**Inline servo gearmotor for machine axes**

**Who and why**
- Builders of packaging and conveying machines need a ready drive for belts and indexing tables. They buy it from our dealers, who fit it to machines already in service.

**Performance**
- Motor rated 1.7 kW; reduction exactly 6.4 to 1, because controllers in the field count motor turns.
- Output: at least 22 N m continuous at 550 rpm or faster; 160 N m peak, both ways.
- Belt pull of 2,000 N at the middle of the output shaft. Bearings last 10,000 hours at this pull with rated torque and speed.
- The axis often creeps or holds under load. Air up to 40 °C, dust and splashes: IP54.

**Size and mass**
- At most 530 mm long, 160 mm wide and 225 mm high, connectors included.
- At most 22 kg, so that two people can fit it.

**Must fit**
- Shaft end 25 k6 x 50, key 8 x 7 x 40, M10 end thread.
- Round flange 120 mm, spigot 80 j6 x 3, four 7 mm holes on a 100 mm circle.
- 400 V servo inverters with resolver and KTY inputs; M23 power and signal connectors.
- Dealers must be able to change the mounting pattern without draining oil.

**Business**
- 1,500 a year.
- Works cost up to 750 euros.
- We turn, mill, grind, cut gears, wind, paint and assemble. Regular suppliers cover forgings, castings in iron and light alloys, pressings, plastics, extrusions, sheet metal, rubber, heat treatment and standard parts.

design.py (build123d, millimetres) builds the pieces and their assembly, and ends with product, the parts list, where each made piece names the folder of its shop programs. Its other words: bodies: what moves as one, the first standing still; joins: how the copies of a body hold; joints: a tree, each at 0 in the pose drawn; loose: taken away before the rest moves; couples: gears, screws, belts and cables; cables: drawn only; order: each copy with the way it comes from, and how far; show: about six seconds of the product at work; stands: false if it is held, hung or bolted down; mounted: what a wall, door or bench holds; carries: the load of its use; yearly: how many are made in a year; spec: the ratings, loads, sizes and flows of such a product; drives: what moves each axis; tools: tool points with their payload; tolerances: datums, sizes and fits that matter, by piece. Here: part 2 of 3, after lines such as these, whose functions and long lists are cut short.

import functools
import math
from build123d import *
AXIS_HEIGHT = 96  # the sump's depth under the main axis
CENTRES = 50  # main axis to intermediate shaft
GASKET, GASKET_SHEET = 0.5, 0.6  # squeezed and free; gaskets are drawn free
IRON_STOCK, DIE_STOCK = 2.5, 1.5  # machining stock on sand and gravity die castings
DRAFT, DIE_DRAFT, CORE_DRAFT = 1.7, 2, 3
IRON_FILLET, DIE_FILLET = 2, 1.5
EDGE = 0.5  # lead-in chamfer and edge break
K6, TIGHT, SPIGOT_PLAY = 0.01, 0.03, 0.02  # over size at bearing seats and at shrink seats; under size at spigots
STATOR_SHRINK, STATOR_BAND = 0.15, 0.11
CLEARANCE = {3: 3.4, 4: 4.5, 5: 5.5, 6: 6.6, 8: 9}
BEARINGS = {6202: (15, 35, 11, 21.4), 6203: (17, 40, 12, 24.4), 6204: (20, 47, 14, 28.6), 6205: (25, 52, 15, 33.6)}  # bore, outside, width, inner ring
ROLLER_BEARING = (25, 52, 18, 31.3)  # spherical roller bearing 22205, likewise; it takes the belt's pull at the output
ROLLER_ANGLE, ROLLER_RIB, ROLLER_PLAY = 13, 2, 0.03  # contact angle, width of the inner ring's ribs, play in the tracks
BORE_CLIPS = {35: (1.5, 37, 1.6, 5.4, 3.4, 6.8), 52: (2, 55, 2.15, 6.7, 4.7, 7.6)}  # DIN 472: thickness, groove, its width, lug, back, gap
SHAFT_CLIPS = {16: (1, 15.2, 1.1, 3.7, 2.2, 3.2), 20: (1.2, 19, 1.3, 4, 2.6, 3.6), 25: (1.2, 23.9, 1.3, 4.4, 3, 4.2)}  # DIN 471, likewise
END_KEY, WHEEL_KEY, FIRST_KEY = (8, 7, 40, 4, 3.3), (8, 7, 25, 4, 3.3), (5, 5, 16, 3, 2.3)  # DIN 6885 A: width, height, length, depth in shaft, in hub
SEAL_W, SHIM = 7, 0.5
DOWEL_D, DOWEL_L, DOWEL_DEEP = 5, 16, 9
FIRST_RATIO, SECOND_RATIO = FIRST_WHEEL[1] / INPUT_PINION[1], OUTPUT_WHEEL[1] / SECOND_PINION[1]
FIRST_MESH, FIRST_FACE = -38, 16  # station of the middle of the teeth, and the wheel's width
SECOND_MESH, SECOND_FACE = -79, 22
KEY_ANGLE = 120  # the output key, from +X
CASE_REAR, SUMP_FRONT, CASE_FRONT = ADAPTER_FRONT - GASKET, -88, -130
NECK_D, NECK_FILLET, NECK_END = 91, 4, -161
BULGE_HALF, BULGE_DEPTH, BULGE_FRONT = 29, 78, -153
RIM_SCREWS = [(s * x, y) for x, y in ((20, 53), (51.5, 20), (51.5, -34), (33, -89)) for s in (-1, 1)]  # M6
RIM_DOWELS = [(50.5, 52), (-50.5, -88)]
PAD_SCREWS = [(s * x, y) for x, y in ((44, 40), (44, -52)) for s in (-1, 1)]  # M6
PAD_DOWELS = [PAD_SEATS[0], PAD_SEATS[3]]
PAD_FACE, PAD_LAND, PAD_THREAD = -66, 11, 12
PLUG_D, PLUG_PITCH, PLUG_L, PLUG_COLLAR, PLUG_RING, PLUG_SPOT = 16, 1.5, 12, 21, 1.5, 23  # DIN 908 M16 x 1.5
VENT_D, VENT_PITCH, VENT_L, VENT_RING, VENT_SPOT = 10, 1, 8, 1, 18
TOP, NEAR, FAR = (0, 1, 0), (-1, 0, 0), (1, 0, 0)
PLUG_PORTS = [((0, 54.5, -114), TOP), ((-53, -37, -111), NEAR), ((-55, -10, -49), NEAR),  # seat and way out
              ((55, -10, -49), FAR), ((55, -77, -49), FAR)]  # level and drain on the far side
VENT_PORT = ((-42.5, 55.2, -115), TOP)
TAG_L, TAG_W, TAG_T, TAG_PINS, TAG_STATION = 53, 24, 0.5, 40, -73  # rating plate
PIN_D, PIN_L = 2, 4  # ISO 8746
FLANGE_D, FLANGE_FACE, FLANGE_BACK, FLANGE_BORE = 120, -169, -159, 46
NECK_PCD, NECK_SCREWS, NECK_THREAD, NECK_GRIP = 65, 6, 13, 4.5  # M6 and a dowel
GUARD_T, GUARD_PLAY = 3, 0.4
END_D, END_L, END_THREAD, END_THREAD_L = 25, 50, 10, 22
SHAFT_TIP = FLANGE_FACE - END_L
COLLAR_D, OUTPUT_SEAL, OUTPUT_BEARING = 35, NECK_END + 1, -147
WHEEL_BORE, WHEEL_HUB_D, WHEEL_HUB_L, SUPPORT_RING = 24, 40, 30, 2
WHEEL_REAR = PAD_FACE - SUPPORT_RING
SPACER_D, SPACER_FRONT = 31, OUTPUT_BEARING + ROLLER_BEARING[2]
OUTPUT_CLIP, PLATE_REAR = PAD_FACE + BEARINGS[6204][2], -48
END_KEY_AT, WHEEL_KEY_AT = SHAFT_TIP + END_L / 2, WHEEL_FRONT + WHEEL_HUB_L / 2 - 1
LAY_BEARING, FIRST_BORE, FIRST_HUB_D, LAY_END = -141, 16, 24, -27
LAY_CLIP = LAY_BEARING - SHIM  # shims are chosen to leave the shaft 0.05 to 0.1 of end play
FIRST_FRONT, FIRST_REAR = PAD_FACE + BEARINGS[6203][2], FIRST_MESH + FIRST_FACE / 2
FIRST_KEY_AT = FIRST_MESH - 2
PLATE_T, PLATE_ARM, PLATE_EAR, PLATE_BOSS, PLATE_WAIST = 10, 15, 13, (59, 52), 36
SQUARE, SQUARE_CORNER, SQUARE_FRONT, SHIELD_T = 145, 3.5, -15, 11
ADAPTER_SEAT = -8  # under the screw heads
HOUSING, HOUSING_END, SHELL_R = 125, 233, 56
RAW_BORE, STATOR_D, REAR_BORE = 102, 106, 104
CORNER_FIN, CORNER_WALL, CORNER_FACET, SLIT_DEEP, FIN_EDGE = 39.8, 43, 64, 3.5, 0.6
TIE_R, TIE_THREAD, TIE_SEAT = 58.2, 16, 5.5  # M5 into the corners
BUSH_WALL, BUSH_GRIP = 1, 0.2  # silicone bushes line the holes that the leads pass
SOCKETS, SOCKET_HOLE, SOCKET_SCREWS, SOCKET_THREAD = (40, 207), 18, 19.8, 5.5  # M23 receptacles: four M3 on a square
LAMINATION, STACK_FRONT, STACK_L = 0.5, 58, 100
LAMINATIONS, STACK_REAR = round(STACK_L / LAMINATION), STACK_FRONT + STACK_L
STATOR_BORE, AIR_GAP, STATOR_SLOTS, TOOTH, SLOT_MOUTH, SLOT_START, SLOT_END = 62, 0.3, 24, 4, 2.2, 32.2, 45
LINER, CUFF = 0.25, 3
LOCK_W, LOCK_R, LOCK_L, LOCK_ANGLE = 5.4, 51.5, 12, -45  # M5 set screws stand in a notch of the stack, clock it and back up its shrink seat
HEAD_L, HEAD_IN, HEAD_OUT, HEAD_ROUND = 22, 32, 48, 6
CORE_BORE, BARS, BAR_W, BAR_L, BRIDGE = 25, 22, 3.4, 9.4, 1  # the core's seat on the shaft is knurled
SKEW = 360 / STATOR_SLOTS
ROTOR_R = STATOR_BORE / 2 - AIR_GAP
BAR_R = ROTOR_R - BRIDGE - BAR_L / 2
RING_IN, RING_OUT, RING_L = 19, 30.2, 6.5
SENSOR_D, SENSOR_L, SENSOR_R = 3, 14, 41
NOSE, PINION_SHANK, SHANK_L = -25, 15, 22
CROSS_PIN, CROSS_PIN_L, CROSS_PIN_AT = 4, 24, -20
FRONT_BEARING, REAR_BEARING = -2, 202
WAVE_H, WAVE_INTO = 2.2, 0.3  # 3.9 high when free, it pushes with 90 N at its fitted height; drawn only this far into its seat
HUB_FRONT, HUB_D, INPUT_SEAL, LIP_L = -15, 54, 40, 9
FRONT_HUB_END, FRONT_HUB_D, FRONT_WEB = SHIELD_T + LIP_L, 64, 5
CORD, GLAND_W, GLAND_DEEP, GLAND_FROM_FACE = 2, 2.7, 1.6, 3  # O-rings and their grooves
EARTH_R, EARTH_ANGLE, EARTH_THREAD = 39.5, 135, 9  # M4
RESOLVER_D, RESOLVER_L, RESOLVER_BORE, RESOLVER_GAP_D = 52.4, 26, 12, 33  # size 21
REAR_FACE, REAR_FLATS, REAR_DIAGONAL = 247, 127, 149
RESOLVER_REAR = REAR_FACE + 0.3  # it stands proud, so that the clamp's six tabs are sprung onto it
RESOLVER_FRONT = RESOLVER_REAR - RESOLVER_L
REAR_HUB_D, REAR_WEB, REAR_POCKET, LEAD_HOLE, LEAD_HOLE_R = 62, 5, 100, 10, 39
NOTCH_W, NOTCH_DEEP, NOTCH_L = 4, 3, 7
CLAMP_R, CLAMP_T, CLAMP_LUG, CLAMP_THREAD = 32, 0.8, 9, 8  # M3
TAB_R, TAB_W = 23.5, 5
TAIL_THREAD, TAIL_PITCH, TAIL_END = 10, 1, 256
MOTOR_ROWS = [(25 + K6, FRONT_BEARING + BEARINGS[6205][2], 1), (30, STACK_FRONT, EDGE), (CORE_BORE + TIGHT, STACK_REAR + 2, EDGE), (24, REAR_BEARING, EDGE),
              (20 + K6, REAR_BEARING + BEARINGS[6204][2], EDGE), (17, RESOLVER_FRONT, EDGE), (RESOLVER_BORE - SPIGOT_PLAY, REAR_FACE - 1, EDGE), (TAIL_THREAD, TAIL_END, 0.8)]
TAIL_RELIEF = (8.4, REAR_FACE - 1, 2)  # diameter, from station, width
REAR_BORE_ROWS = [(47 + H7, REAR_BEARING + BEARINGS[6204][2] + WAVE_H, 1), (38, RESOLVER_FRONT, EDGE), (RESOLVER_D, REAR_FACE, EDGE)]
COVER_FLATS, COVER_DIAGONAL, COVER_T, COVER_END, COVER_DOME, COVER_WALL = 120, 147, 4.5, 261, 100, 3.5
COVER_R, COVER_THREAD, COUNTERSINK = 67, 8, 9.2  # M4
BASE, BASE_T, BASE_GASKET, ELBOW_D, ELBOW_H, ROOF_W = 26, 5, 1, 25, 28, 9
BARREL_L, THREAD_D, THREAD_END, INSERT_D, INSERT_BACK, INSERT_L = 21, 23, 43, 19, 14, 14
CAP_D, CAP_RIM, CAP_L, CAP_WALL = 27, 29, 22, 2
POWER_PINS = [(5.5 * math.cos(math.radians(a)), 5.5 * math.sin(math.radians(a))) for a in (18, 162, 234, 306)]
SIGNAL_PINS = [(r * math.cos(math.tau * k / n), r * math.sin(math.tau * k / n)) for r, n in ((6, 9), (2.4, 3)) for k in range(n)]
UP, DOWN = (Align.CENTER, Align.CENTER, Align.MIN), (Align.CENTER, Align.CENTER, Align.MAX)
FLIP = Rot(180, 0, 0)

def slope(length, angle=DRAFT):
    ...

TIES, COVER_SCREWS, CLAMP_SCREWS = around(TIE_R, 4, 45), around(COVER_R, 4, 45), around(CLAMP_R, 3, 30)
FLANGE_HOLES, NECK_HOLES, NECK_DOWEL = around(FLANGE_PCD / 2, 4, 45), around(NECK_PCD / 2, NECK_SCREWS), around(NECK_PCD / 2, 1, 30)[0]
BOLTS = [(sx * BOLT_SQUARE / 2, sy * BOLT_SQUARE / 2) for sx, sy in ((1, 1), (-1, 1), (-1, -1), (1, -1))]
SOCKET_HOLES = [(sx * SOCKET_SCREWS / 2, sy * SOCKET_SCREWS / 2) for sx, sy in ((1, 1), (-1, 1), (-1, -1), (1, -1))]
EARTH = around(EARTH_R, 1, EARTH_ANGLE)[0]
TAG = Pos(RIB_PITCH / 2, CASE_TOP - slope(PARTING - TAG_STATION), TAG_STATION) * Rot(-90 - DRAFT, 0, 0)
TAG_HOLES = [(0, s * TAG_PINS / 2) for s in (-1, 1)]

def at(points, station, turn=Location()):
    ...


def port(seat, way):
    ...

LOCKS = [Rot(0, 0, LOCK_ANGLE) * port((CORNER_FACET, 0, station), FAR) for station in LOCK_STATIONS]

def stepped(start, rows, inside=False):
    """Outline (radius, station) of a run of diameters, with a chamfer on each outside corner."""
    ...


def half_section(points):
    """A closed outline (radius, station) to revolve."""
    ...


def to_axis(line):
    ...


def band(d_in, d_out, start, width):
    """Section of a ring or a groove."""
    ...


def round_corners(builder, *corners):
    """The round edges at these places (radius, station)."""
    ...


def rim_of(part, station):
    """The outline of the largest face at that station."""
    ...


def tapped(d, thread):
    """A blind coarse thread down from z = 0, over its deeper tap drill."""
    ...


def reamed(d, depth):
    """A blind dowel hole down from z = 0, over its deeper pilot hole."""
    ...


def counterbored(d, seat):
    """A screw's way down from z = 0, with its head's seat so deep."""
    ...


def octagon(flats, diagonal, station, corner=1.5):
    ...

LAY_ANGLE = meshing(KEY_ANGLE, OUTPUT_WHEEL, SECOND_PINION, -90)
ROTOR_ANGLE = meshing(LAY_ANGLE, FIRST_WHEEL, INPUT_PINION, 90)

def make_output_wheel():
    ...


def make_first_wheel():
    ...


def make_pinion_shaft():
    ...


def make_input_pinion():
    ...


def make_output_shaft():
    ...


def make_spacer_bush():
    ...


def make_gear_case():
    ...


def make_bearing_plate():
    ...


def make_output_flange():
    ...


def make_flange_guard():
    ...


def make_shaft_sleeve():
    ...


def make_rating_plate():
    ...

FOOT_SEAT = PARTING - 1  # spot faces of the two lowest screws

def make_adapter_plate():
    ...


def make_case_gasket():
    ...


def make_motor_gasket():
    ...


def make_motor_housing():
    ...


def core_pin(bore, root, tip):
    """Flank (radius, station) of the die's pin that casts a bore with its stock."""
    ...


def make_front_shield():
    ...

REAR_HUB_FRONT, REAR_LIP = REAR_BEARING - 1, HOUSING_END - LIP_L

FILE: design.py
@functools.cache
def rear_shield_casting():
    rear, face, front, lip_end = REAR_FACE + DIE_STOCK, HOUSING_END - DIE_STOCK, REAR_HUB_FRONT - DIE_STOCK, REAR_LIP - DIE_STOCK
    hub, lip, floor = REAR_HUB_D / 2, REAR_BORE / 2 + DIE_STOCK, HOUSING_END + REAR_WEB
    with BuildPart() as casting:
        extrude(octagon(REAR_FLATS + 0.5, REAR_DIAGONAL + 0.5, rear), face - rear, taper=DIE_DRAFT)
        revolve(half_section([(0, front), (hub - 2, front), (hub, face), (lip - 8, face), (lip - 7, lip_end), (lip, lip_end), (lip + 0.5, face), (lip + 0.5, floor), (0, floor)]), Axis.Z)
        # pocket round the resolver's seat, with three bosses for its clamp
        with BuildPart(mode=Mode.SUBTRACT) as pocket:
            revolve(half_section([(hub, rear), (hub + 0.6, floor), (REAR_POCKET / 2 - 0.6, floor), (REAR_POCKET / 2, rear)]), Axis.Z)
            fillet(pocket.edges().group_by(Axis.Z)[0], 2)
            with Locations(*at(CLAMP_SCREWS, floor - 1)):
                Cone(5.7, 5, rear - floor + 2, align=UP, mode=Mode.SUBTRACT)
        # a notch in each corner takes the lever that parts the joint
        with BuildSketch(Plane.XY.offset(face)):
            with PolarLocations(REAR_DIAGONAL / 2, 4, 45):
                RectangleRounded(2 * NOTCH_DEEP, NOTCH_W + 0.5, 1)
        extrude(amount=NOTCH_L + DIE_STOCK, taper=CORE_DRAFT, mode=Mode.SUBTRACT)
        seat, back = REAR_BORE_ROWS[0][1] - DIE_STOCK, RESOLVER_FRONT + DIE_STOCK
        cored = [*core_pin(REAR_BORE_ROWS[0][0], front, seat), *core_pin(REAR_BORE_ROWS[1][0], seat, back), *core_pin(RESOLVER_D, rear, back)[::-1]]
        revolve(to_axis(cored), Axis.Z, mode=Mode.SUBTRACT)
        fillet(round_corners(casting, (hub, face), (lip - 8, face), (lip + 0.5, face), cored[1], cored[4]), DIE_FILLET)
    return casting.part


REAR_SHIELD_ROWS = [(REAR_HUB_D + 10, REAR_LIP, 0), (REAR_BORE - SPIGOT_PLAY, HOUSING_END, 1), (REAR_DIAGONAL + 10, REAR_FACE, 0)]


def make_rear_shield():
    casting = rear_shield_casting()
    with BuildPart() as shield:
        add(casting)
        revolve(to_axis(stepped(REAR_HUB_FRONT, REAR_SHIELD_ROWS)), Axis.Z, mode=Mode.INTERSECT)
        revolve(to_axis(stepped(REAR_HUB_FRONT, REAR_BORE_ROWS, True)), Axis.Z, mode=Mode.SUBTRACT)
        revolve(band(REAR_BORE - 2 * GLAND_DEEP, REAR_BORE + 1, HOUSING_END - GLAND_FROM_FACE - GLAND_W, GLAND_W), Axis.Z, mode=Mode.SUBTRACT)
        for points, hole in ((TIES, counterbored(5, REAR_FACE - HOUSING_END - TIE_SEAT)), (COVER_SCREWS, tapped(4, COVER_THREAD)), (CLAMP_SCREWS, tapped(3, CLAMP_THREAD))):
            with Locations(*at(points, REAR_FACE)):
                add(hole, mode=Mode.SUBTRACT)
        with Locations((0, LEAD_HOLE_R, REAR_FACE)):
            Cylinder(LEAD_HOLE / 2, REAR_FACE - REAR_LIP, align=DOWN, mode=Mode.SUBTRACT)
        for station in (HOUSING_END, REAR_FACE):
            chamfer(rim_of(shield, station).edges(), EDGE)
    return shield.part


COVER_H = COVER_END - REAR_FACE - GASKET  # the cover has its origin on its joint face


@functools.cache
def rear_cover_casting():
    with BuildPart() as casting:
        extrude(octagon(COVER_FLATS, COVER_DIAGONAL, -DIE_STOCK), COVER_T + DIE_STOCK, taper=CORE_DRAFT)
        with Locations((0, 0, COVER_T)):
            Cone(COVER_DOME / 2, COVER_DOME / 2 - 2, COVER_H - COVER_T, align=UP)
        fillet(casting.edges().group_by(Axis.Z)[-1], 4)
        fillet(round_corners(casting, (COVER_DOME / 2, COVER_T)), 2)
        with BuildPart(mode=Mode.SUBTRACT) as room:
            with Locations((0, 0, -DIE_STOCK)):
                Cone(COVER_DOME / 2 - COVER_WALL + 0.5, COVER_DOME / 2 - COVER_WALL - 1.5, COVER_H - COVER_WALL + DIE_STOCK, align=UP)
            fillet(room.edges().group_by(Axis.Z)[-1], 2)
    return casting.part


def make_rear_cover():
    casting = rear_cover_casting()
    with BuildPart() as cover:
        add(casting)
        split(bisect_by=Plane.XY, keep=Keep.TOP)
        with Locations(*at(COVER_SCREWS, COVER_T)):
            CounterSinkHole(CLEARANCE[4] / 2, COUNTERSINK / 2, COVER_T + 1, 90)
    return cover.part


def make_cover_gasket():  # of fluoro rubber, for the motor's heat
    with BuildPart() as gasket:
        with BuildSketch():
            add(octagon(COVER_FLATS, COVER_DIAGONAL, 0))
            Circle(REAR_POCKET / 2, mode=Mode.SUBTRACT)
            with Locations(*COVER_SCREWS):
                Circle(CLEARANCE[4] / 2, mode=Mode.SUBTRACT)
        extrude(amount=GASKET_SHEET)
    return gasket.part


def make_resolver_clamp():
    with BuildPart() as clamp:
        with BuildSketch() as flat:
            Circle(CLAMP_R)
            Circle(RESOLVER_D / 2 + 0.5, mode=Mode.SUBTRACT)
            with Locations(*CLAMP_SCREWS):
                Circle(CLAMP_LUG / 2)
            with PolarLocations(TAB_R + TAB_W / 2, 6):
                Rectangle(TAB_W, TAB_W)
            fillet(flat.vertices().filter_by(lambda v: abs(v.Y) > 1), 1)
            with Locations(*CLAMP_SCREWS):
                Circle(CLEARANCE[3] / 2, mode=Mode.SUBTRACT)
        extrude(amount=CLAMP_T)
    return clamp.part


CENTRE_D = 4  # the tail's 90 degree centre hole


def make_motor_shaft():
    with BuildPart() as shaft:
        revolve(to_axis(stepped(NOSE, MOTOR_ROWS)), Axis.Z)
        revolve(band(SHAFT_CLIPS[25][1], 26, FRONT_BEARING - SHAFT_CLIPS[25][2], SHAFT_CLIPS[25][2]), Axis.Z, mode=Mode.SUBTRACT)
        revolve(band(TAIL_RELIEF[0], TAIL_THREAD + 1, *TAIL_RELIEF[1:]), Axis.Z, mode=Mode.SUBTRACT)
        revolve(half_section([(0, TAIL_END - CENTRE_D / 2), (CENTRE_D / 2, TAIL_END), (0, TAIL_END)]), Axis.Z, mode=Mode.SUBTRACT)
        with Locations(Pos(0, 0, NOSE) * FLIP):
            add(reamed(PINION_SHANK, SHANK_L + 1), mode=Mode.SUBTRACT)
        with Locations((0, 0, CROSS_PIN_AT)):
            Cylinder(CROSS_PIN / 2, 2 * PINION_SHANK, rotation=(0, 90, 0), mode=Mode.SUBTRACT)
    return shaft.part


@functools.cache
def stator_slot(inset=0):
    """A slot between parallel teeth, on +X."""
    half = lambda r: r * math.tan(math.pi / STATOR_SLOTS) - TOOTH / 2 - inset
    near, far = SLOT_START + inset, SLOT_END - inset
    with BuildSketch() as slot:
        Polygon((near, -half(near)), (far, -half(far)), (far, half(far)), (near, half(near)), align=None)
        fillet(slot.vertices().group_by(Axis.X)[-1], 2 - inset)
    return slot.sketch


def open_slot():
    """The slot with its mouth to the bore."""
    closed = stator_slot()
    with BuildSketch() as slot:
        add(closed)
        with Locations((SLOT_START - 0.5, 0)):
            Rectangle(3, SLOT_MOUTH)
    return slot.sketch


def make_stator_lamination():
    slot = open_slot()
    with BuildPart() as lamination:
        with BuildSketch():
            Circle((STATOR_D + STATOR_SHRINK) / 2)
            Circle(STATOR_BORE / 2, mode=Mode.SUBTRACT)
            with PolarLocations(0, STATOR_SLOTS):
                add(slot, mode=Mode.SUBTRACT)
            with PolarLocations(LOCK_R + LOCK_W / 2, 1, LOCK_ANGLE):
                RectangleRounded(LOCK_W, LOCK_W, 0.5, mode=Mode.SUBTRACT)
        extrude(amount=LAMINATION)
    return lamination.part


def make_rotor_lamination():
    with BuildPart() as lamination:
        with BuildSketch():
            Circle(ROTOR_R)
            Circle(CORE_BORE / 2, mode=Mode.SUBTRACT)
            with PolarLocations(BAR_R, BARS):
                SlotOverall(BAR_L, BAR_W, mode=Mode.SUBTRACT)
        extrude(amount=LAMINATION)
    return lamination.part


@functools.cache
def cage_bar():
    with BuildSketch() as section:
        with Locations((BAR_R, 0)):
            SlotOverall(BAR_L, BAR_W)
    return Solid.extrude_linear_with_rotation(section.sketch.face(), (0, 0, 0), (0, 0, STACK_L), SKEW)


def end_ring(face, way):
    return half_section([(RING_IN, face), (RING_OUT, face), (RING_OUT - 0.4, face + way * RING_L), (RING_IN + 0.6, face + way * RING_L)])


def make_rotor_cage():
    bar = cage_bar()
    with BuildPart() as cage:
        revolve(end_ring(0, -1), Axis.Z)
        revolve(end_ring(STACK_L, 1), Axis.Z)
        with PolarLocations(0, BARS):
            add(bar)
    return cage.part


# ================================================================ bought parts
def make_slot_insulation():  # 24 liners and an end ring as one piece
    outside, inside = stator_slot(), stator_slot(LINER)
    with BuildPart() as liners:
        with BuildSketch(Plane.XY.offset(-LINER)):
            Circle(HEAD_OUT)
            Circle(STATOR_BORE / 2 + 0.5, mode=Mode.SUBTRACT)
        extrude(amount=LINER)
        for slot, mode in ((outside, Mode.ADD), (inside, Mode.SUBTRACT)):
            with BuildSketch(Plane.XY.offset(-CUFF)):
                with PolarLocations(0, STATOR_SLOTS):
                    add(slot)
            extrude(amount=STACK_L + 2 * CUFF, mode=mode)
    return liners.part


HEAD_MID = CUFF + HEAD_L / 2
HEAD_END = STACK_L + CUFF + HEAD_L


def make_stator_winding():  # twelve coils of 39 turns as one solid
    slot = stator_slot(LINER)
    with BuildPart() as winding:
        with BuildSketch(Plane.XZ):
            with Locations(*[((HEAD_IN + HEAD_OUT) / 2, z) for z in (-HEAD_MID, STACK_L + HEAD_MID)]):
                RectangleRounded(HEAD_OUT - HEAD_IN, HEAD_L, HEAD_ROUND)
        revolve(axis=Axis.Z)
        # the lacing draws the heads in between the twelve coils
        with Locations((0, 0, -CUFF - HEAD_L), (0, 0, HEAD_END)):
            with PolarLocations(SENSOR_R, STATOR_SLOTS // 2, 15):
                Box(HEAD_L, 1.6, 7, mode=Mode.SUBTRACT)
        with BuildSketch(Plane.XY.offset(-HEAD_MID)):
            with PolarLocations(0, STATOR_SLOTS):
                add(slot)
        extrude(amount=STACK_L + 2 * HEAD_MID)
        with Locations((0, SENSOR_R, HEAD_END + 1)):
            Cylinder(SENSOR_D / 2 + 0.03, SENSOR_L - 1, align=DOWN, mode=Mode.SUBTRACT)
    return winding.part


def make_temperature_sensor():
    with BuildPart() as sensor:
        Cylinder(SENSOR_D / 2, SENSOR_L, align=UP)
        fillet(sensor.edges().group_by(Axis.Z)[-1], 0.6)
    return sensor.part


def make_resolver_stator():
    """Sine and cosine windings in front, the rotary transformer behind."""
    bore = [(RESOLVER_GAP_D + 8, 3, 0), (RESOLVER_GAP_D, 10, 0), (RESOLVER_GAP_D + 8, 16, 0), (RESOLVER_GAP_D, 18.5, 0), (RESOLVER_GAP_D + 8, 23.5, 0), (RESOLVER_GAP_D, RESOLVER_L, 0)]
    with BuildPart() as stator:
        revolve(half_section(stepped(0, [(RESOLVER_D - SPIGOT_PLAY, RESOLVER_L, EDGE)]) + stepped(0, bore, True)[::-1]), Axis.Z)
    return stator.part


def make_resolver_rotor():
    d = RESOLVER_GAP_D - 0.6
    rows = [(18, 3, 0), (d, 10, 0), (d - 6, 14, 0), (18, 16, 0), (d, 18.5, 0), (d - 4, 23.5, 0), (d, RESOLVER_L, 0)]
    with BuildPart() as rotor:
        revolve(half_section(stepped(0, rows) + stepped(0, [(RESOLVER_BORE, RESOLVER_L, 0.3)], True)[::-1]), Axis.Z)
    return rotor.part


def ball_track(number):
    """Radius of the pitch circle and of a ball."""
    bore, outside, *_ = BEARINGS[number]
    return (outside + bore) / 4, 0.15 * (outside - bore)


@functools.cache
def make_inner_ring(number):
    (bore, _, width, ring), (pitch, ball) = BEARINGS[number], ball_track(number)
    with BuildPart() as inner:
        revolve(half_section(stepped(0, [(ring, width, 0)]) + stepped(0, [(bore, width, 0.6)], True)[::-1]), Axis.Z)
        with Locations((0, 0, width / 2)):
            Torus(pitch, ball + 0.03, mode=Mode.SUBTRACT)
    return inner.part


@functools.cache
def make_outer_ring(number):
    # balls and cage are one ring that runs in the inner ring's track
    (_, outside, width, ring), (pitch, ball) = BEARINGS[number], ball_track(number)
    race = 4 * pitch - ring
    with BuildPart() as outer:
        revolve(half_section(stepped(0, [(outside, width, 0.6)]) + stepped(0, [(race, 0.5, 0), (ring + 0.1, width - 0.5, 0), (race, width, 0)], True)[::-1]), Axis.Z)
        with Locations((0, 0, width / 2)):
            Torus(pitch, ball)
    return outer.part


def roller_tracks(play=0):
    """Outline (radius, station) of the roller bearing's two inner tracks, from rib to rib."""
    _, _, width, ring = ROLLER_BEARING
    foot = ring / 2 - EDGE + play
    return [(foot, ROLLER_RIB + play), (foot + slope(width / 2 - ROLLER_RIB - play, ROLLER_ANGLE), width / 2), (foot, width - ROLLER_RIB - play)]


def make_roller_inner_ring():
    bore, _, width, ring = ROLLER_BEARING
    outline = [(ring / 2, 0), (ring / 2, ROLLER_RIB), *roller_tracks(), (ring / 2, width - ROLLER_RIB), (ring / 2, width)]
    with BuildPart() as inner:
        revolve(half_section(outline + stepped(0, [(bore, width, 0.6)], True)[::-1]), Axis.Z)
    return inner.part


def make_roller_outer_ring():
    # both rows of rollers and their cages are one ring that runs in the inner ring's tracks
    bore, outside, width, ring = ROLLER_BEARING
    race, tracks = (outside + bore - ring) / 2, roller_tracks(ROLLER_PLAY)
    inside = [(race, 0), (race, tracks[0][1]), *tracks, (race, tracks[-1][1]), (race, width)]
    with BuildPart() as outer:
        revolve(half_section(stepped(0, [(outside, width, 0.6)]) + inside[::-1]), Axis.Z)
    return outer.part


@functools.cache
def make_bore_circlip(bore):
    thick, groove, _, lug, back, gap = BORE_CLIPS[bore]
    outer, hole = groove / 2, 2.5
    reach, across = outer - lug + hole, gap / 2 + hole
    turn = math.asin(across / reach)
    with BuildPart() as ring:
        with BuildSketch():
            Circle(outer + back)
            with Locations((0, -0.2 * back)):
                Circle(outer - 0.8 * back, mode=Mode.SUBTRACT)
            with Locations(Rot(0, 0, math.degrees(turn)) * Pos(-gap / 4, -outer)):
                Rectangle(2 * hole + gap / 2, 2 * lug)
            mirror(about=Plane.YZ)
            Circle(outer, mode=Mode.INTERSECT)
            Rectangle(gap, 2 * outer, align=(Align.CENTER, Align.MAX), mode=Mode.SUBTRACT)
            with Locations(*[(s * across, -reach * math.cos(turn)) for s in (-1, 1)]):
                Circle(hole / 2, mode=Mode.SUBTRACT)
        extrude(amount=thick)
    return ring.part


def make_shaft_circlip(shaft):
    thick, groove, _, lug, back, gap = SHAFT_CLIPS[shaft]
    inner, hole = groove / 2, 1.7 if shaft < 20 else 2
    across = gap / 2 + hole
    with BuildPart() as ring:
        with BuildSketch():
            with Locations((0, 0.2 * back)):
                Circle(inner + 0.8 * back)
            with Locations((-across, -0.6 * inner), (across, -0.6 * inner)):
                Rectangle(2 * hole, inner + lug, align=(Align.CENTER, Align.MAX))
            Circle(inner + lug, mode=Mode.INTERSECT)
            Circle(inner, mode=Mode.SUBTRACT)
            Rectangle(gap, inner + 2 * lug, align=(Align.CENTER, Align.MAX), mode=Mode.SUBTRACT)
            down = math.sqrt((inner + lug - hole) ** 2 - across**2)
            with Locations((-across, -down), (across, -down)):
                Circle(hole / 2, mode=Mode.SUBTRACT)
        extrude(amount=thick)
    return ring.part


def make_key(key):
    with BuildPart() as part:
        with BuildSketch():
            SlotOverall(key[2], key[0])
        extrude(amount=key[1])
        chamfer(part.faces().filter_by(Axis.Z).edges(), 0.3)
    return part.part


def make_shaft_seal(shaft, bore, dust_lip):
    """Its air side lies on z = 0."""
    r, h, w = shaft / 2, (bore - shaft) / 2, SEAL_W
    case = [(0.93, 0), (1, 0.1), (1, 0.9), (0.93, 1), (0.76, 1), (0.72, 0.95), (0.72, 0.28)]
    lip = [(0.3, 0.28), (0.25, 0.42), (0.3, 0.56), (0.3, 0.76), (0.36, 0.8), (0.36, 0.88), (0.3, 0.95), (0.23, 0.95), (0, 0.72), (0.205, 0.28)]
    heel = [(0.2, 0.2), (0, 0.1), (0, 0.04), (0.22, 0)] if dust_lip else [(0.22, 0)]
    with BuildPart() as seal:
        revolve(half_section([(r + a * h, b * w) for a, b in case] + [(r + a * w, b * w) for a, b in lip + heel]), Axis.Z)
    return seal.part


def make_bore_cap():
    radius = BEARINGS[6202][1] / 2
    with BuildPart() as cap:
        revolve(half_section([(0, 0), (radius - EDGE, 0), (radius, EDGE), (radius, SEAL_W - 1), (radius - EDGE, SEAL_W), (radius - 2, SEAL_W), (radius - 2, 2), (0, 2)]), Axis.Z)
    return cap.part


def make_wave_washer():
    thick = 0.6
    wave = (WAVE_H + WAVE_INTO - thick) / 2
    rim = lambda r: Edge.make_spline([(r * math.cos(a), r * math.sin(a), wave + wave * math.cos(3 * a)) for a in (math.radians(10 * k) for k in range(36))], periodic=True)
    with BuildPart() as washer:
        extrude(Face.make_surface_from_curves(rim(39.2 / 2), rim(46.6 / 2)), amount=thick, dir=(0, 0, 1))
    return washer.part


@functools.cache
def make_washer(bore, outside, thick):
    with BuildPart() as washer:
        revolve(band(bore, outside, 0, thick), Axis.Z)
    return washer.part


@functools.cache
def make_lead_bush(hole, length):
    """Its collar lies on z = 0."""
    r, tight = hole / 2, (hole + BUSH_GRIP) / 2
    with BuildPart() as bush:
        revolve(half_section([(r - BUSH_WALL, -length), (tight - EDGE, -length), (tight, EDGE - length), (tight, 0), (r + 0.8, 0), (r + 0.8, BUSH_WALL), (r - BUSH_WALL, BUSH_WALL)]), Axis.Z)
    return bush.part


def make_o_ring(bore):
    with BuildPart() as ring:
        Torus((bore + CORD) / 2, CORD / 2)
    return ring.part


@functools.cache
def make_dowel(d, length):
    with BuildPart() as dowel:
        revolve(to_axis(stepped(0, [(d, length, EDGE)])), Axis.Z)
    return dowel.part


def make_spring_pin():
    """As it sits in its hole; the slot lies in the line of the load."""
    wall, slot = 0.8, 0.48
    with BuildPart() as pin:
        Cylinder(CROSS_PIN / 2, CROSS_PIN_L, align=DOWN)
        chamfer(pin.edges().filter_by(GeomType.CIRCLE), 0.75, wall / 2)
        Cylinder(CROSS_PIN / 2 - wall, CROSS_PIN_L, align=DOWN, mode=Mode.SUBTRACT)
        with Locations((0, -CROSS_PIN / 2, 0)):
            Box(slot, CROSS_PIN, CROSS_PIN_L, align=DOWN, mode=Mode.SUBTRACT)
    return pin.part


@functools.cache
def make_cap_screw(d, length):
    head, socket = {3: (5.5, 2.5), 4: (7, 3), 5: (8.5, 4), 6: (10, 5)}[d]
    with BuildPart() as screw:
        revolve(to_axis([(0.4 * d, -length), (d / 2, 0.1 * d - length), (d / 2, 0), (head / 2, 0), (head / 2, 0.9 * d), (head / 2 - 0.1 * d, d)]), Axis.Z)
        with BuildSketch(Plane.XY.offset(d)):
            RegularPolygon(socket / 2, 6, major_radius=False)
        extrude(amount=-0.55 * d, mode=Mode.SUBTRACT)
    return screw.part


def make_set_screw():
    with BuildPart() as screw:
        revolve(to_axis([(1.9, -LOCK_L), (2.5, 0.6 - LOCK_L), (2.5, 0)]), Axis.Z)
        with BuildSketch():
            RegularPolygon(2.5 / 2, 6, major_radius=False)
        extrude(amount=-4.7, mode=Mode.SUBTRACT)
    return screw.part


def make_cover_screw():
    with BuildPart() as screw:
        revolve(to_axis([(1.6, -12), (2, -11.6), (2, -2.48), (4.48, 0)]), Axis.Z)
        with BuildSketch():
            RegularPolygon(2.5 / 2, 6, major_radius=False)
        extrude(amount=-1.8, mode=Mode.SUBTRACT)
    return screw.part


def hexagon(flats, start, height):
    """A hexagon with its corners turned off."""
    with BuildPart() as part:
        with BuildSketch(Plane.XY.offset(start)):
            RegularPolygon(flats / 2, 6, major_radius=False)
        extrude(amount=height)
        revolve(to_axis(stepped(start, [(1.18 * flats, start + height, 0.1 * flats)])), Axis.Z, mode=Mode.INTERSECT)
    return part.part


def make_motor_bolt():
    head = hexagon(13, 0, 5.3)
    with BuildPart() as bolt:
        add(head)
        revolve(to_axis([(3.4, -25), (4, -24.4), (4, 0)]), Axis.Z)
    return bolt.part


def make_tail_nut():
    body = hexagon(16, 0, 5)
    with BuildPart() as nut:
        add(body)
        Cylinder(TAIL_THREAD / 2, 5, align=UP, mode=Mode.SUBTRACT)
    return nut.part


def make_oil_plug():
    r, undercut = PLUG_D / 2, 1.5 * PLUG_PITCH
    with BuildPart() as plug:
        revolve(to_axis([(r - 1, -PLUG_L), (r, 1 - PLUG_L), (r, -undercut), (r - 1.2, -undercut), (r - 1.2, 0), (PLUG_COLLAR / 2, 0), (PLUG_COLLAR / 2, 2.5), (PLUG_COLLAR / 2 - EDGE, 3)]), Axis.Z)
        with BuildSketch(Plane.XY.offset(3)):
            RegularPolygon(8 / 2, 6, major_radius=False)
        extrude(amount=-7.5, mode=Mode.SUBTRACT)
    return plug.part


VENT_HEX, VENT_H = 6, 16


def make_breather_body():
    spanner = hexagon(14, 0, VENT_HEX)
    with BuildPart() as body:
        add(spanner)
        revolve(to_axis([(VENT_D / 2 - 0.7, -VENT_L), (VENT_D / 2, 0.7 - VENT_L), (VENT_D / 2, VENT_H - 2)]), Axis.Z)
        Cylinder(2, 2 * VENT_H, mode=Mode.SUBTRACT)
    return body.part


def make_breather_cap():
    with BuildPart() as cap:
        Cylinder(6.2, VENT_H - VENT_HEX, align=UP)
        fillet(cap.edges().group_by(Axis.Z)[-1], 1.2)
        Cylinder(VENT_D / 2, VENT_H - VENT_HEX - 1, align=UP, mode=Mode.SUBTRACT)
        with Locations((0, 0, VENT_H - VENT_HEX - 1.6)):
            Cylinder(0.4, 14, rotation=(0, 90, 0), mode=Mode.SUBTRACT)
    return cap.part


def make_drive_pin():
    with BuildPart() as pin:
        revolve(to_axis([(0.76, -PIN_L), (PIN_D / 2, 0.6 - PIN_L), (PIN_D / 2, 0)]), Axis.Z)
        with BuildSketch(Plane.XZ):
            with BuildLine():
                TangentArc((0, 1.2), (1.75, 0), tangent=(1, 0))
                Polyline((1.75, 0), (0, 0), (0, 1.2))
            make_face()
        revolve(axis=Axis.Z)
    return pin.part


TERMINAL_T, TERMINAL_L, LOCK_WASHER_T = 0.8, 11.8, 0.9


def make_lock_washer():  # pressed flat under its screw
    ring = make_washer(4.6, 7.6, LOCK_WASHER_T)
    with BuildPart() as washer:
        add(ring)
        with Locations(Pos(3.8, 0, LOCK_WASHER_T / 2) * Rot(30, 0, 0)):
            Box(3.8, 0.28, 4 * LOCK_WASHER_T, mode=Mode.SUBTRACT)
    return washer.part


def make_earth_terminal():
    with BuildPart() as terminal:
        with BuildSketch():
            Circle(4.25)
            Rectangle(7.6, 3.4, align=(Align.MIN, Align.CENTER))
            Circle(2.15, mode=Mode.SUBTRACT)
        extrude(amount=TERMINAL_T)
        with BuildSketch(Plane.YZ.offset(7)):
            with Locations((0, 2)):
                Circle(2)
                Circle(2 - TERMINAL_T, mode=Mode.SUBTRACT)
        extrude(amount=TERMINAL_L - 7)
    return terminal.part


# A receptacle stands on z = 0, and its barrel points along -y.
MOUTH = Plane.XZ.shift_origin((0, 0, ELBOW_H))
SWIVEL_D, SWIVEL_H, SWIVEL_COLLAR = 22, 9, 3.5


def socket_flange(side, bore, thick):
    with BuildPart() as flange:
        with BuildSketch():
            RectangleRounded(side, side, 3)
            Circle(bore / 2, mode=Mode.SUBTRACT)
            with Locations(*SOCKET_HOLES):
                Circle(1.6, mode=Mode.SUBTRACT)
        extrude(amount=thick)
    return flange.part


def make_connector_gasket():
    return socket_flange(BASE + 1, SOCKET_HOLE + 2 * BUSH_WALL, BASE_GASKET * GASKET_SHEET / GASKET)


@functools.cache
def make_connector_base():
    flange = socket_flange(BASE, SOCKET_HOLE, BASE_T)
    with BuildPart() as base:
        add(flange)
        revolve(band(SOCKET_HOLE, SWIVEL_D - 2, BASE_T, SWIVEL_H), Axis.Z)
        revolve(band(SOCKET_HOLE, SWIVEL_D, BASE_T, SWIVEL_COLLAR), Axis.Z)
    return base.part


@functools.cache
def make_connector_elbow():
    r, foot = ELBOW_D / 2, BASE_T + SWIVEL_COLLAR
    roof = [(-r, 0), (-r + 1.4, 6.4), (-ROOF_W / 2, r + 0.8), (ROOF_W / 2, r + 0.8), (r - 1.4, 6.4), (r, 0)]
    with BuildPart() as elbow:
        with BuildSketch(MOUTH.offset(-r)):
            with BuildLine():
                Polyline(*roof)
                Polyline((r, 0), (r, foot - ELBOW_H), (-r, foot - ELBOW_H), (-r, 0))
            make_face()
        extrude(amount=ELBOW_D)
        revolve(to_axis([(r - 0.8, foot), (r - 0.2, foot + 0.8), (r - 0.2, 2 * ELBOW_H)]), Axis.Z, mode=Mode.INTERSECT)
        with BuildSketch(MOUTH):
            with BuildLine():
                Polyline(*roof)
                ThreePointArc((r, 0), (0, -r), (-r, 0))
            make_face()
        extrude(amount=BARREL_L)
        with BuildSketch(MOUTH.offset(BARREL_L)):
            Circle(THREAD_D / 2)
        extrude(amount=THREAD_END - BARREL_L)
        # the way for the leads
        Cylinder(SWIVEL_D / 2 - 1, BASE_T + SWIVEL_H, align=UP, mode=Mode.SUBTRACT)
        Cylinder(SOCKET_HOLE / 2, ELBOW_H + 6, align=UP, mode=Mode.SUBTRACT)
        for d, start in ((SOCKET_HOLE - 1, 0), (INSERT_D, INSERT_BACK)):
            with BuildSketch(MOUTH.offset(start)):
                Circle(d / 2)
            extrude(amount=THREAD_END, mode=Mode.SUBTRACT)
    return elbow.part


def make_insert(pins, d):
    with BuildPart() as insert:
        with BuildSketch():
            Circle(INSERT_D / 2)
            with Locations(*pins):
                Circle(d / 2, mode=Mode.SUBTRACT)
        extrude(amount=INSERT_L)
        with Locations((0, INSERT_D / 2 - 1, INSERT_L)):  # the key that lets the plug in one way only
            Box(2, 1.6, 8, align=UP)
    return insert.part


CONTACT_TAIL = 3


@functools.cache
def make_contact(d):
    with BuildPart() as contact:
        revolve(to_axis([(d / 2, -CONTACT_TAIL), (d / 2, INSERT_L + 9), (d / 4, INSERT_L + 10)]), Axis.Z)
    return contact.part


def make_connector_cap():
    with BuildPart() as cap:
        revolve(to_axis([(CAP_D / 2, 0), (CAP_D / 2, CAP_L - 6), (CAP_RIM / 2, CAP_L - 5), (CAP_RIM / 2, CAP_L - 0.6), (CAP_RIM / 2 - 0.6, CAP_L)]), Axis.Z)
        with Locations((0, 0, CAP_L - 3)):
            with PolarLocations(CAP_RIM / 2, 30):
                Box(1.2, 1.2, 7, mode=Mode.SUBTRACT)
        revolve(band(15, 17, CAP_L - 0.4, 1), Axis.Z, mode=Mode.SUBTRACT)
        Cylinder(THREAD_D / 2, CAP_L - CAP_WALL, align=UP, mode=Mode.SUBTRACT)
    return cap.part


# ================================================================ assembly
FRAME = Location(Plane(origin=(0, 0, AXIS_HEIGHT), x_dir=(0, 1, 0), z_dir=(1, 0, 0)))
LAY_FRAME = FRAME * Pos(0, -CENTRES)
OUTPUT, LAY, ROTOR = FRAME * Rot(0, 0, KEY_ANGLE), LAY_FRAME * Rot(0, 0, LAY_ANGLE), FRAME * Rot(0, 0, ROTOR_ANGLE)
POWER, FEEDBACK = (Pos(station, 0, AXIS_HEIGHT + HOUSING / 2 + BASE_GASKET) for station in SOCKETS)
INSERT = Location(MOUTH.offset(INSERT_BACK))
EARTH_STUD = FRAME * Pos(*EARTH, FRONT_HUB_END) * Rot(0, 0, EARTH_ANGLE - 90)


def on(frame, station):
    return frame * Pos(0, 0, station)


def in_joint(frame, station, gap=GASKET):
    """A gasket's place: it is drawn equally far into both faces."""
    return on(frame, station - gap * (GASKET_SHEET / GASKET - 1) / 2)


def in_keyseat(frame, key, shaft_d, station):
    return frame * port((shaft_d / 2 - key[3], 0, station), FAR)


if __name__ == "__main__":
    stator_lamination, rotor_lamination = make_stator_lamination(), make_rotor_lamination()
    plug, cover_screw, motor_bolt, drive_pin = make_oil_plug(), make_cover_screw(), make_motor_bolt(), make_drive_pin()
    connector_gasket, connector_cap, set_screw = make_connector_gasket(), make_connector_cap(), make_set_screw()
    assembly = Compound(children=[
        FRAME * make_gear_case(),  # Gear case-1
        FRAME * make_output_flange(),  # Output flange-1
        *[FRAME * p * make_cap_screw(6, 16) for p in at(NECK_HOLES, NECK_END - NECK_GRIP, FLIP)],  # Flange screw
        on(FRAME, FLANGE_FACE - GUARD_T) * make_flange_guard(),  # Flange guard-1
        on(FRAME, OUTPUT_SEAL) * make_shaft_seal(COLLAR_D, 52, True),  # Output seal-1
        on(LAY_FRAME, BULGE_FRONT) * make_bore_cap(),  # Bore cap-1
        *[FRAME * port(*p) * make_washer(16.2, 20, PLUG_RING) for p in PLUG_PORTS],  # Plug ring
        *[on(FRAME * port(*p), PLUG_RING) * plug for p in PLUG_PORTS],  # Oil plug
        FRAME * port(*VENT_PORT) * make_washer(10.2, 14, VENT_RING),  # Breather ring-1
        on(FRAME * port(*VENT_PORT), VENT_RING) * make_breather_body(),  # Breather body-1
        on(FRAME * port(*VENT_PORT), VENT_RING + VENT_HEX) * make_breather_cap(),  # Breather cap-1
        FRAME * TAG * make_rating_plate(),  # Rating plate-1
        *[FRAME * TAG * p * drive_pin for p in at(TAG_HOLES, TAG_T)],  # Drive pin

        FRAME * make_bearing_plate(),  # Bearing plate-1
        *[FRAME * p * make_cap_screw(6, 20) for p in at(PAD_SCREWS, PAD_FACE + PLATE_T)],  # Plate screw
        *[FRAME * p * make_dowel(DOWEL_D, DOWEL_L) for p in at(PAD_DOWELS, PAD_FACE - DOWEL_DEEP) + at(RIM_DOWELS, CASE_REAR - DOWEL_DEEP) + at([NECK_DOWEL], NECK_END + DOWEL_DEEP, FLIP)],  # Dowel
        in_joint(FRAME, CASE_REAR) * make_case_gasket(),  # Case gasket-1
        FRAME * make_adapter_plate(),  # Adapter plate-1
        *[FRAME * p * make_cap_screw(6, 20) for p in at(RIM_SCREWS[:6], ADAPTER_SEAT) + at(RIM_SCREWS[6:], FOOT_SEAT)],  # Adapter screw
        OUTPUT * make_output_shaft(),  # Output shaft-1
        in_keyseat(OUTPUT, END_KEY, END_D, END_KEY_AT) * make_key(END_KEY),  # End key-1
        on(OUTPUT, SHAFT_TIP + 1) * make_shaft_sleeve(),  # Shaft sleeve-1
        on(FRAME, OUTPUT_BEARING - BORE_CLIPS[52][0]) * make_bore_circlip(52),  # Bore circlip 52-1
        on(FRAME, OUTPUT_BEARING) * make_roller_outer_ring(),  # Bearing 22205 outer ring-1
        on(FRAME, OUTPUT_BEARING) * make_roller_inner_ring(),  # Bearing 22205 inner ring-1
        on(OUTPUT, SPACER_FRONT) * make_spacer_bush(),  # Spacer bush-1
        in_keyseat(OUTPUT, WHEEL_KEY, WHEEL_BORE, WHEEL_KEY_AT) * make_key(WHEEL_KEY),  # Output wheel key-1
        on(OUTPUT, SECOND_MESH) * make_output_wheel(),  # Output wheel-1
        on(OUTPUT, WHEEL_REAR) * make_washer(20.05, 28, SUPPORT_RING),  # Support ring-1
        on(FRAME, PAD_FACE) * make_outer_ring(6204),  # Bearing 6204 outer ring-1
        on(FRAME, PAD_FACE) * make_inner_ring(6204),  # Bearing 6204 inner ring-1
        on(OUTPUT, OUTPUT_CLIP) * make_shaft_circlip(20),  # Shaft circlip 20-1
        LAY * make_pinion_shaft(),  # Pinion shaft-1
        on(LAY_FRAME, LAY_CLIP - BORE_CLIPS[35][0]) * make_bore_circlip(35),  # Bore circlip 35-1
        on(LAY_FRAME, LAY_CLIP) * make_washer(25.1, 34.9, SHIM),  # Shim ring-1
        on(LAY_FRAME, LAY_BEARING) * make_outer_ring(6202),  # Bearing 6202 outer ring-1
        on(LAY_FRAME, LAY_BEARING) * make_inner_ring(6202),  # Bearing 6202 inner ring-1
        on(LAY_FRAME, PAD_FACE) * make_outer_ring(6203),  # Bearing 6203 outer ring-1
        on(LAY_FRAME, PAD_FACE) * make_inner_ring(6203),  # Bearing 6203 inner ring-1
        in_keyseat(LAY, FIRST_KEY, FIRST_BORE, FIRST_KEY_AT) * make_key(FIRST_KEY),  # First wheel key-1
        on(LAY, FIRST_MESH) * make_first_wheel(),  # First wheel-1
        on(LAY, FIRST_REAR) * make_shaft_circlip(16),  # Shaft circlip 16-1
        in_joint(FRAME, -GASKET) * make_motor_gasket(),  # Motor gasket-1
        FRAME * make_front_shield(),  # Front shield-1
        *[FRAME * p * motor_bolt for p in at(BOLTS, SHIELD_T)],  # Motor bolt
        *[FRAME * p * make_cap_screw(5, 20) for p in at(TIES, SHIELD_T - TIE_SEAT, FLIP) + at(TIES, HOUSING_END + TIE_SEAT)],  # Shield screw
        on(FRAME, HUB_FRONT + SEAL_W + 0.5) * FLIP * make_shaft_seal(25, INPUT_SEAL, False),  # Input seal-1
        on(FRAME, FRONT_BEARING) * make_outer_ring(6205),  # Bearing 6205 outer ring-1
        on(FRAME, FRONT_BEARING) * make_inner_ring(6205),  # Bearing 6205 inner ring-1
        on(FRAME, MOTOR_ROWS[0][1]) * make_bore_circlip(52),  # Bore circlip 52-2
        on(FRAME, SHIELD_T + GLAND_FROM_FACE + GLAND_W / 2) * make_o_ring(STATOR_D - 2 * CORD),  # Front O-ring-1
        EARTH_STUD * make_earth_terminal(),  # Earth terminal-1
        on(EARTH_STUD, TERMINAL_T) * make_lock_washer(),  # Lock washer-1
        on(EARTH_STUD, TERMINAL_T + LOCK_WASHER_T) * make_cap_screw(4, 8),  # Earth screw-1
        FRAME * make_motor_housing(),  # Motor housing-1
        *[on(FRAME, STACK_FRONT + k * LAMINATION) * stator_lamination for k in range(LAMINATIONS)],  # Stator lamination
        *[on(FRAME * p, LOCK_R + LOCK_L - CORNER_FACET) * set_screw for p in LOCKS],  # Stator screw
        on(FRAME, STACK_FRONT) * make_slot_insulation(),  # Slot insulation-1
        on(FRAME, STACK_FRONT) * make_stator_winding(),  # Stator winding-1
        FRAME * Pos(0, SENSOR_R, STACK_FRONT + HEAD_END + 2 - SENSOR_L) * make_temperature_sensor(),  # Temperature sensor-1
        ROTOR * make_motor_shaft(),  # Motor shaft-1
        ROTOR * make_input_pinion(),  # Input pinion-1
        ROTOR * port((CROSS_PIN_L / 2, 0, CROSS_PIN_AT), FAR) * make_spring_pin(),  # Cross pin-1
        on(ROTOR, FRONT_BEARING - SHAFT_CLIPS[25][0]) * make_shaft_circlip(25),  # Shaft circlip 25-1
        *[on(ROTOR, STACK_FRONT + k * LAMINATION) * Rot(0, 0, SKEW * (k + 0.5) * LAMINATION / STACK_L) * rotor_lamination for k in range(LAMINATIONS)],  # Rotor lamination
        on(ROTOR, STACK_FRONT) * make_rotor_cage(),  # Rotor cage-1
        on(FRAME, REAR_BEARING) * make_outer_ring(6204),  # Bearing 6204 outer ring-2
        on(FRAME, REAR_BEARING) * make_inner_ring(6204),  # Bearing 6204 inner ring-2
        on(FRAME, REAR_BORE_ROWS[0][1] - WAVE_H) * make_wave_washer(),  # Wave spring-1
        FRAME * make_rear_shield(),  # Rear shield-1
        on(FRAME, HOUSING_END - GLAND_FROM_FACE - GLAND_W / 2) * make_o_ring(REAR_BORE - 2 * CORD),  # Rear O-ring-1
        FRAME * Pos(0, LEAD_HOLE_R, HOUSING_END + REAR_WEB) * make_lead_bush(LEAD_HOLE, 8),  # Shield bush-1
        on(FRAME, RESOLVER_FRONT) * make_resolver_stator(),  # Resolver stator-1
        on(ROTOR, RESOLVER_FRONT) * make_resolver_rotor(),  # Resolver rotor-1
        on(ROTOR, RESOLVER_REAR) * make_washer(10.5, 20, 2),  # Tail washer-1
        on(ROTOR, RESOLVER_REAR + 2) * make_tail_nut(),  # Tail nut-1
        on(FRAME, REAR_FACE) * make_resolver_clamp(),  # Resolver clamp-1
        *[FRAME * p * make_cap_screw(3, 8) for p in at(CLAMP_SCREWS, REAR_FACE + CLAMP_T)],  # Clamp screw
        in_joint(FRAME, REAR_FACE) * make_cover_gasket(),  # Cover gasket-1
        on(FRAME, REAR_FACE + GASKET) * make_rear_cover(),  # Rear cover-1
        *[FRAME * p * cover_screw for p in at(COVER_SCREWS, REAR_FACE + GASKET + COVER_T - 0.12)],  # Cover screw
        *[on(socket, -BASE_GASKET) * make_lead_bush(SOCKET_HOLE, 11) for socket in (POWER, FEEDBACK)],  # Housing bush
        *[in_joint(socket, -BASE_GASKET, BASE_GASKET) * connector_gasket for socket in (POWER, FEEDBACK)],  # Connector gasket
        *[socket * make_connector_base() for socket in (POWER, FEEDBACK)],  # Connector base
        *[socket * p * make_cap_screw(3, 10) for socket in (POWER, FEEDBACK) for p in at(SOCKET_HOLES, BASE_T)],  # Connector screw
        POWER * make_connector_elbow(),  # Power connector-1
        POWER * INSERT * make_insert(POWER_PINS, 2),  # Power insert-1
        *[POWER * INSERT * p * make_contact(2) for p in at(POWER_PINS, 0)],  # Power contact
        FEEDBACK * make_connector_elbow(),  # Feedback connector-1
        FEEDBACK * INSERT * make_insert(SIGNAL_PINS, 1),  # Feedback insert-1
        *[FEEDBACK * INSERT * p * make_contact(1) for p in at(SIGNAL_PINS, 0)],  # Feedback contact
        *[socket * Location(MOUTH.offset(THREAD_END + CAP_WALL - CAP_L)) * connector_cap for socket in (POWER, FEEDBACK)],  # Connector cap
    ])

# ================================================================ product
def world(x, y, station):
    return [station, x, AXIS_HEIGHT + y]


def wire(d, colour, *points):
    """A lead through points (x, y, station), each with its direction."""
    return {"d": d, "finish": colour + " plastic", "through": [["frame", world(*p), [way[2], way[0], way[1]]] for p, way in points]}


def from_contact(socket, pin, drop):
    """From a contact's tail round the elbow and down into the housing, at x = drop."""
    height, station = HOUSING / 2 + BASE_GASKET + ELBOW_H + pin[1], socket + pin[0]
    return [((CONTACT_TAIL - INSERT_BACK, height, station), FAR), ((drop, height - drop - INSERT_BACK + CONTACT_TAIL, station), SINK), ((drop, HOUSING / 2, station), SINK)]


def phase_lead(pin, drop, colour):
    return wire(2.2, colour, *from_contact(SOCKETS[0], pin, drop), ((drop, HEAD_OUT - 0.5, max(SOCKETS[0] + pin[0], STACK_FRONT - HEAD_MID - 4)), SINK))


def resolver_lead(pin, across, colour):
    start = RESOLVER_GAP_D / 2 + 3.5
    return wire(1, colour, *from_contact(SOCKETS[1], pin, across), ((across, LEAD_HOLE_R, REAR_LIP), AFT), ((across, LEAD_HOLE_R, REAR_FACE), AFT),
                ((across, (LEAD_HOLE_R + start) / 2, REAR_FACE + 7), SINK), ((across, start, RESOLVER_REAR), FORE))


def sensor_lead(pin, across, colour):
    return wire(1, colour, *from_contact(SOCKETS[1], pin, across), ((across, SENSOR_R, STACK_FRONT + HEAD_END + 6), FORE), ((across, SENSOR_R, STACK_FRONT + HEAD_END + 2), FORE))


def copies(name, first, last=None):
    return [f"{name}-{k}" for k in (range(first, last + 1) if last else range(1, first + 1))]


def rings(number, copy=1):
    return [f"Bearing {number} outer ring-{copy}", f"Bearing {number} inner ring-{copy}"]


def put(what, way=None, travel=0, **more):
    return {"put": [what] if isinstance(what, str) else what, **({"from": way, "travel": travel} if way else {}), **more}


def made(name, material, finish, **more):
    return {name: {"folder": name.lower().replace(" ", "_"), "material": material, "finish": finish, **more}}


def bought(name, material, finish, grams, **more):
    return {"bought": name, "material": material, "finish": finish, "grams": grams, **more}


def thread(male, d, pitch, start, end):
    return [{"male": male, "d": d, "pitch": pitch, "from": list(start), "to": list(end)}]


def radial(angle, length=1):
    return [0, length * math.cos(math.radians(angle)), length * math.sin(math.radians(angle))]


SINK, AFT, FORE = (0, -1, 0), (0, 0, 1), (0, 0, -1)
FROM_FRONT, FROM_REAR, FROM_ABOVE, FROM_NEAR, FROM_FAR = [-1, 0, 0], [1, 0, 0], [0, 0, 1], [0, -1, 0], [0, 1, 0]
STATOR_STACK, ROTOR_STACK = copies("Stator lamination", LAMINATIONS), copies("Rotor lamination", LAMINATIONS)
MAIN_AXIS, LAY_AXIS = world(0, 0, 0), world(0, -CENTRES, 0)
BARREL_END = (EARTH[0] + TERMINAL_L * math.sqrt(0.5), EARTH[1] + TERMINAL_L * math.sqrt(0.5), FRONT_HUB_END + 2)
MOUTH_THREAD = thread(True, THREAD_D, 1, (0, -BARREL_L - 2, ELBOW_H), (0, -THREAD_END, ELBOW_H))
POWER_NAME, FEEDBACK_NAME = "M23 angled power receptacle, 6 poles, 630 V 20 A", "M23 angled signal receptacle, 12 poles, 125 V 7 A"
RESOLVER_NAME, VENT_NAME = "brushless resolver size 21, 2 poles, 7 V 10 kHz", "gearbox breather valve M10x1"
ROLLER_NAME = "spherical roller bearing 22205 E, {} x {} x {}".format(*ROLLER_BEARING)
BLACK, GROUND = "#1c1c1f paint", "bright steel"
MOTOR_RPM, MOTOR_TORQUE, EFFICIENCY = 4050, 4.0, 0.96
RATIO = FIRST_RATIO * SECOND_RATIO

product = {
    "name": "Inline helical servo gearmotor, 1.7 kW, 6.4 to 1",
    "yearly": 1500,
    "pieces": {
        **made("Gear case", "cast iron", "#27282b paint"),
        **made("Output flange", "cast iron", "#27282b paint"),
        **made("Bearing plate", "cast iron", "cast iron"),
        **made("Adapter plate", "aluminium A356", "#27282b paint"),
        **made("Output shaft", "alloy steel 42CrMo4", GROUND),
        **made("Output wheel", "case-hardening steel 16MnCr5", GROUND),
        **made("Pinion shaft", "case-hardening steel 16MnCr5", GROUND),
        **made("First wheel", "case-hardening steel 16MnCr5", GROUND),
        **made("Input pinion", "case-hardening steel 16MnCr5", GROUND),
        **made("Spacer bush", "free-cutting steel 11SMnPb30", GROUND),
        **made("Case gasket", "rubber NBR", "black rubber"),
        **made("Motor gasket", "rubber NBR", "black rubber"),
        **made("Cover gasket", "rubber FKM", "black rubber"),
        **made("Flange guard", "mild steel S235", "#3a3a3a paint"),
        **made("Shaft sleeve", "LDPE", "#2a2a2e plastic", flexible=True),
        **made("Rating plate", "aluminium 5052-H32", "#3c3c40 anodised aluminium"),
        **made("Front shield", "aluminium A356", BLACK),
        **made("Motor housing", "aluminium 6063-T6", BLACK),
        **made("Rear shield", "aluminium A356", BLACK),
        **made("Rear cover", "aluminium A356", BLACK),
        **made("Motor shaft", "steel C45", GROUND),
        **made("Stator lamination", "electrical steel M400-50A", "steel"),
        **made("Rotor lamination", "electrical steel M400-50A", "steel"),
        **made("Rotor cage", "aluminium A380", "aluminium"),
        **made("Resolver clamp", "stainless spring steel 301", "stainless steel", flexible=True),
        "Stator winding": bought("enamelled copper wire 2 x 0.71, class H, wound as 12 coils of 39 turns in star, 390 V 4.4 A", "copper", "copper", 1100),
        "Slot insulation": bought("aramid slot liners and end ring 0.25, class H", "aramid paper", "#e8dcb5 plastic", 22),
        "Temperature sensor": bought("temperature sensor KTY83-110, sleeved", "glass", "white plastic", 1),
        "Resolver stator": bought(RESOLVER_NAME, "steel and copper", "stainless steel", 170),
        "Resolver rotor": bought(RESOLVER_NAME, "steel and copper", "copper", 80),
        # the gearbox's bearings are open and run in its oil, the motor's two are shielded and greased; one name for both kinds
        **{f"Bearing {n} {ring} ring": {"bought": f"BEARING {n}"} for n in BEARINGS for ring in ("outer", "inner")},
        **{f"Bearing 22205 {ring} ring": bought(ROLLER_NAME, "bearing steel 100Cr6", GROUND, g) for ring, g in (("outer", 140), ("inner", 40))},
        **{f"Bore circlip {d}": bought(f"bore circlip DIN 472 {d} x {c[0]}, groove {c[1]} x {c[2]}", "spring steel", "blackened spring steel", g, flexible=True) for (d, c), g in zip(BORE_CLIPS.items(), (3.3, 8.8))},
        **{f"Shaft circlip {d}": bought(f"shaft circlip DIN 471 {d} x {c[0]}, groove {c[1]} x {c[2]}", "spring steel", "blackened spring steel", g, flexible=True) for (d, c), g in zip(SHAFT_CLIPS.items(), (0.8, 1.3, 1.8))},
        **{name: bought("parallel key DIN6885 A {} x {} x {}, steel C45".format(*key), "steel C45", GROUND, g) for name, key, g in (("End key", END_KEY, 17), ("Output wheel key", WHEEL_KEY, 10), ("First wheel key", FIRST_KEY, 3))},
        "Output seal": bought("rotary shaft seal 35 x 52 x 7, type AS, nbr", "rubber NBR", "black rubber", 18),
        "Input seal": bought("rotary shaft seal 25 x 40 x 7, type A, fkm", "rubber FKM", "brown rubber", 13),
        "Bore cap": bought("sealing end cap 35 x 7, rubber-coated steel, nbr", "rubber NBR", "black rubber", 10),
        "Support ring": bought("shim ring 20 x 28 x 2, steel, DIN 988", "spring steel", GROUND, 4.7),  # chosen to leave no play under the circlip
        "Shim ring": bought("shim ring 25 x 35 x 0.5, steel, DIN 988", "steel strip, cold rolled", "steel", 1.85),
        "Wave spring": bought("wave spring washer for bearing 6204, 46.6 x 39.2 x 0.6, 90 N", "spring steel", GROUND, 2.3, flexible=True),
        "Front O-ring": {"bought": f"ORING {STATOR_D - 2 * CORD}x{CORD}", "material": "rubber FKM"},
        "Rear O-ring": {"bought": f"ORING {REAR_BORE - 2 * CORD}x{CORD}", "material": "rubber FKM"},
        # 0.46 litres of CLP HC 320 fill the case to the level plug; the oil is not drawn
        "Oil plug": bought("screw plug DIN908 M16x1.5, steel, hexagon socket 8", "mild steel S235", "#27282b paint", 22, threads=thread(True, PLUG_D, PLUG_PITCH, (0, 0, -1.5 * PLUG_PITCH), (0, 0, -PLUG_L))),
        "Plug ring": bought("flat sealing ring DIN 7603 16 x 20 x 1.5, copper, for M16", "copper, annealed", "copper", 1.4),
        "Breather ring": bought("flat sealing ring DIN 7603 10 x 14 x 1, copper, for M10", "copper, annealed", "copper", 0.6),
        "Breather body": bought(VENT_NAME, "brass", "brass", 15, threads=thread(True, VENT_D, VENT_PITCH, (0, 0, 0), (0, 0, -VENT_L))),
        "Breather cap": bought(VENT_NAME, "brass", "#4a4438 paint", 3),
        "Drive pin": bought("grooved pin 2 x 4, round head, steel, ISO 8746", "mild steel", "zinc steel", 0.15),
        "Earth terminal": bought("crimp ring terminal M4, bare, 1.5-2.5 mm2", "copper, tinned", "tin", 0.7),
        # screws and the tail nut are set with thread locker, which also seals the stator screws; the earth screw has its washer instead
        "Flange screw": {"bought": "ISO4762 M6x16"},
        "Plate screw": {"bought": "ISO4762 M6x20"},
        "Adapter screw": {"bought": "ISO4762 M6x20"},
        "Motor bolt": {"bought": "ISO4017 M8x25", "finish": "#27282b paint"},
        "Shield screw": {"bought": "ISO4762 M5x20"},
        "Stator screw": {"bought": f"ISO4026 M5x{LOCK_L}", "finish": "blackened steel"},
        "Earth screw": {"bought": "ISO4762 M4x8"},
        "Lock washer": bought("spring lock washer M4, DIN 127 B, 4.1 x 7.6 x 0.9", "zinc steel", "zinc steel", 0.19),
        "Clamp screw": {"bought": "ISO4762 M3x8"},
        "Cover screw": {"bought": "ISO10642 M4x12", "finish": "blackened steel"},
        "Connector screw": {"bought": "ISO4762 M3x10", "finish": "blackened steel"},
        "Dowel": {"bought": f"ISO2338 {DOWEL_D}x{DOWEL_L}"},
        "Cross pin": bought(f"slotted spring pin ISO 8752 {CROSS_PIN} x {CROSS_PIN_L}, heavy duty, 11.24 kN", "spring steel", "blackened spring steel", 1.4),
        "Tail washer": {"bought": "ISO7089 M10"},
        "Tail nut": {"bought": "ISO4035 M10x1"},
        "Housing bush": bought(f"push-in grommet for an {SOCKET_HOLE} mm hole, 11 long, silicone, 180 C", "silicone rubber", "black rubber", 0.8),
        "Shield bush": bought(f"push-in grommet for a {LEAD_HOLE} mm hole, 8 long, silicone, 180 C", "silicone rubber", "black rubber", 0.3),
        "Connector gasket": bought("flange gasket for M23 receptacle, fkm", "rubber FKM", "black rubber", 0.8),
        "Connector base": bought("swivel flange for M23 angled receptacle", "zinc", BLACK, 18),
        "Power connector": bought(POWER_NAME, "zinc", "#27282b paint", 70, threads=MOUTH_THREAD),
        "Power insert": bought(POWER_NAME, "PA6-GF30 V0", "#b5482a plastic", 5),
        "Power contact": bought(POWER_NAME, "brass", "gold", 0.7),  # the two idle poles for a brake are left out
        "Feedback connector": bought(FEEDBACK_NAME, "zinc", "#27282b paint", 70, threads=MOUTH_THREAD),
        "Feedback insert": bought(FEEDBACK_NAME, "PA6-GF30 V0", "white plastic", 5),
        "Feedback contact": bought(FEEDBACK_NAME, "brass", "gold", 0.2),
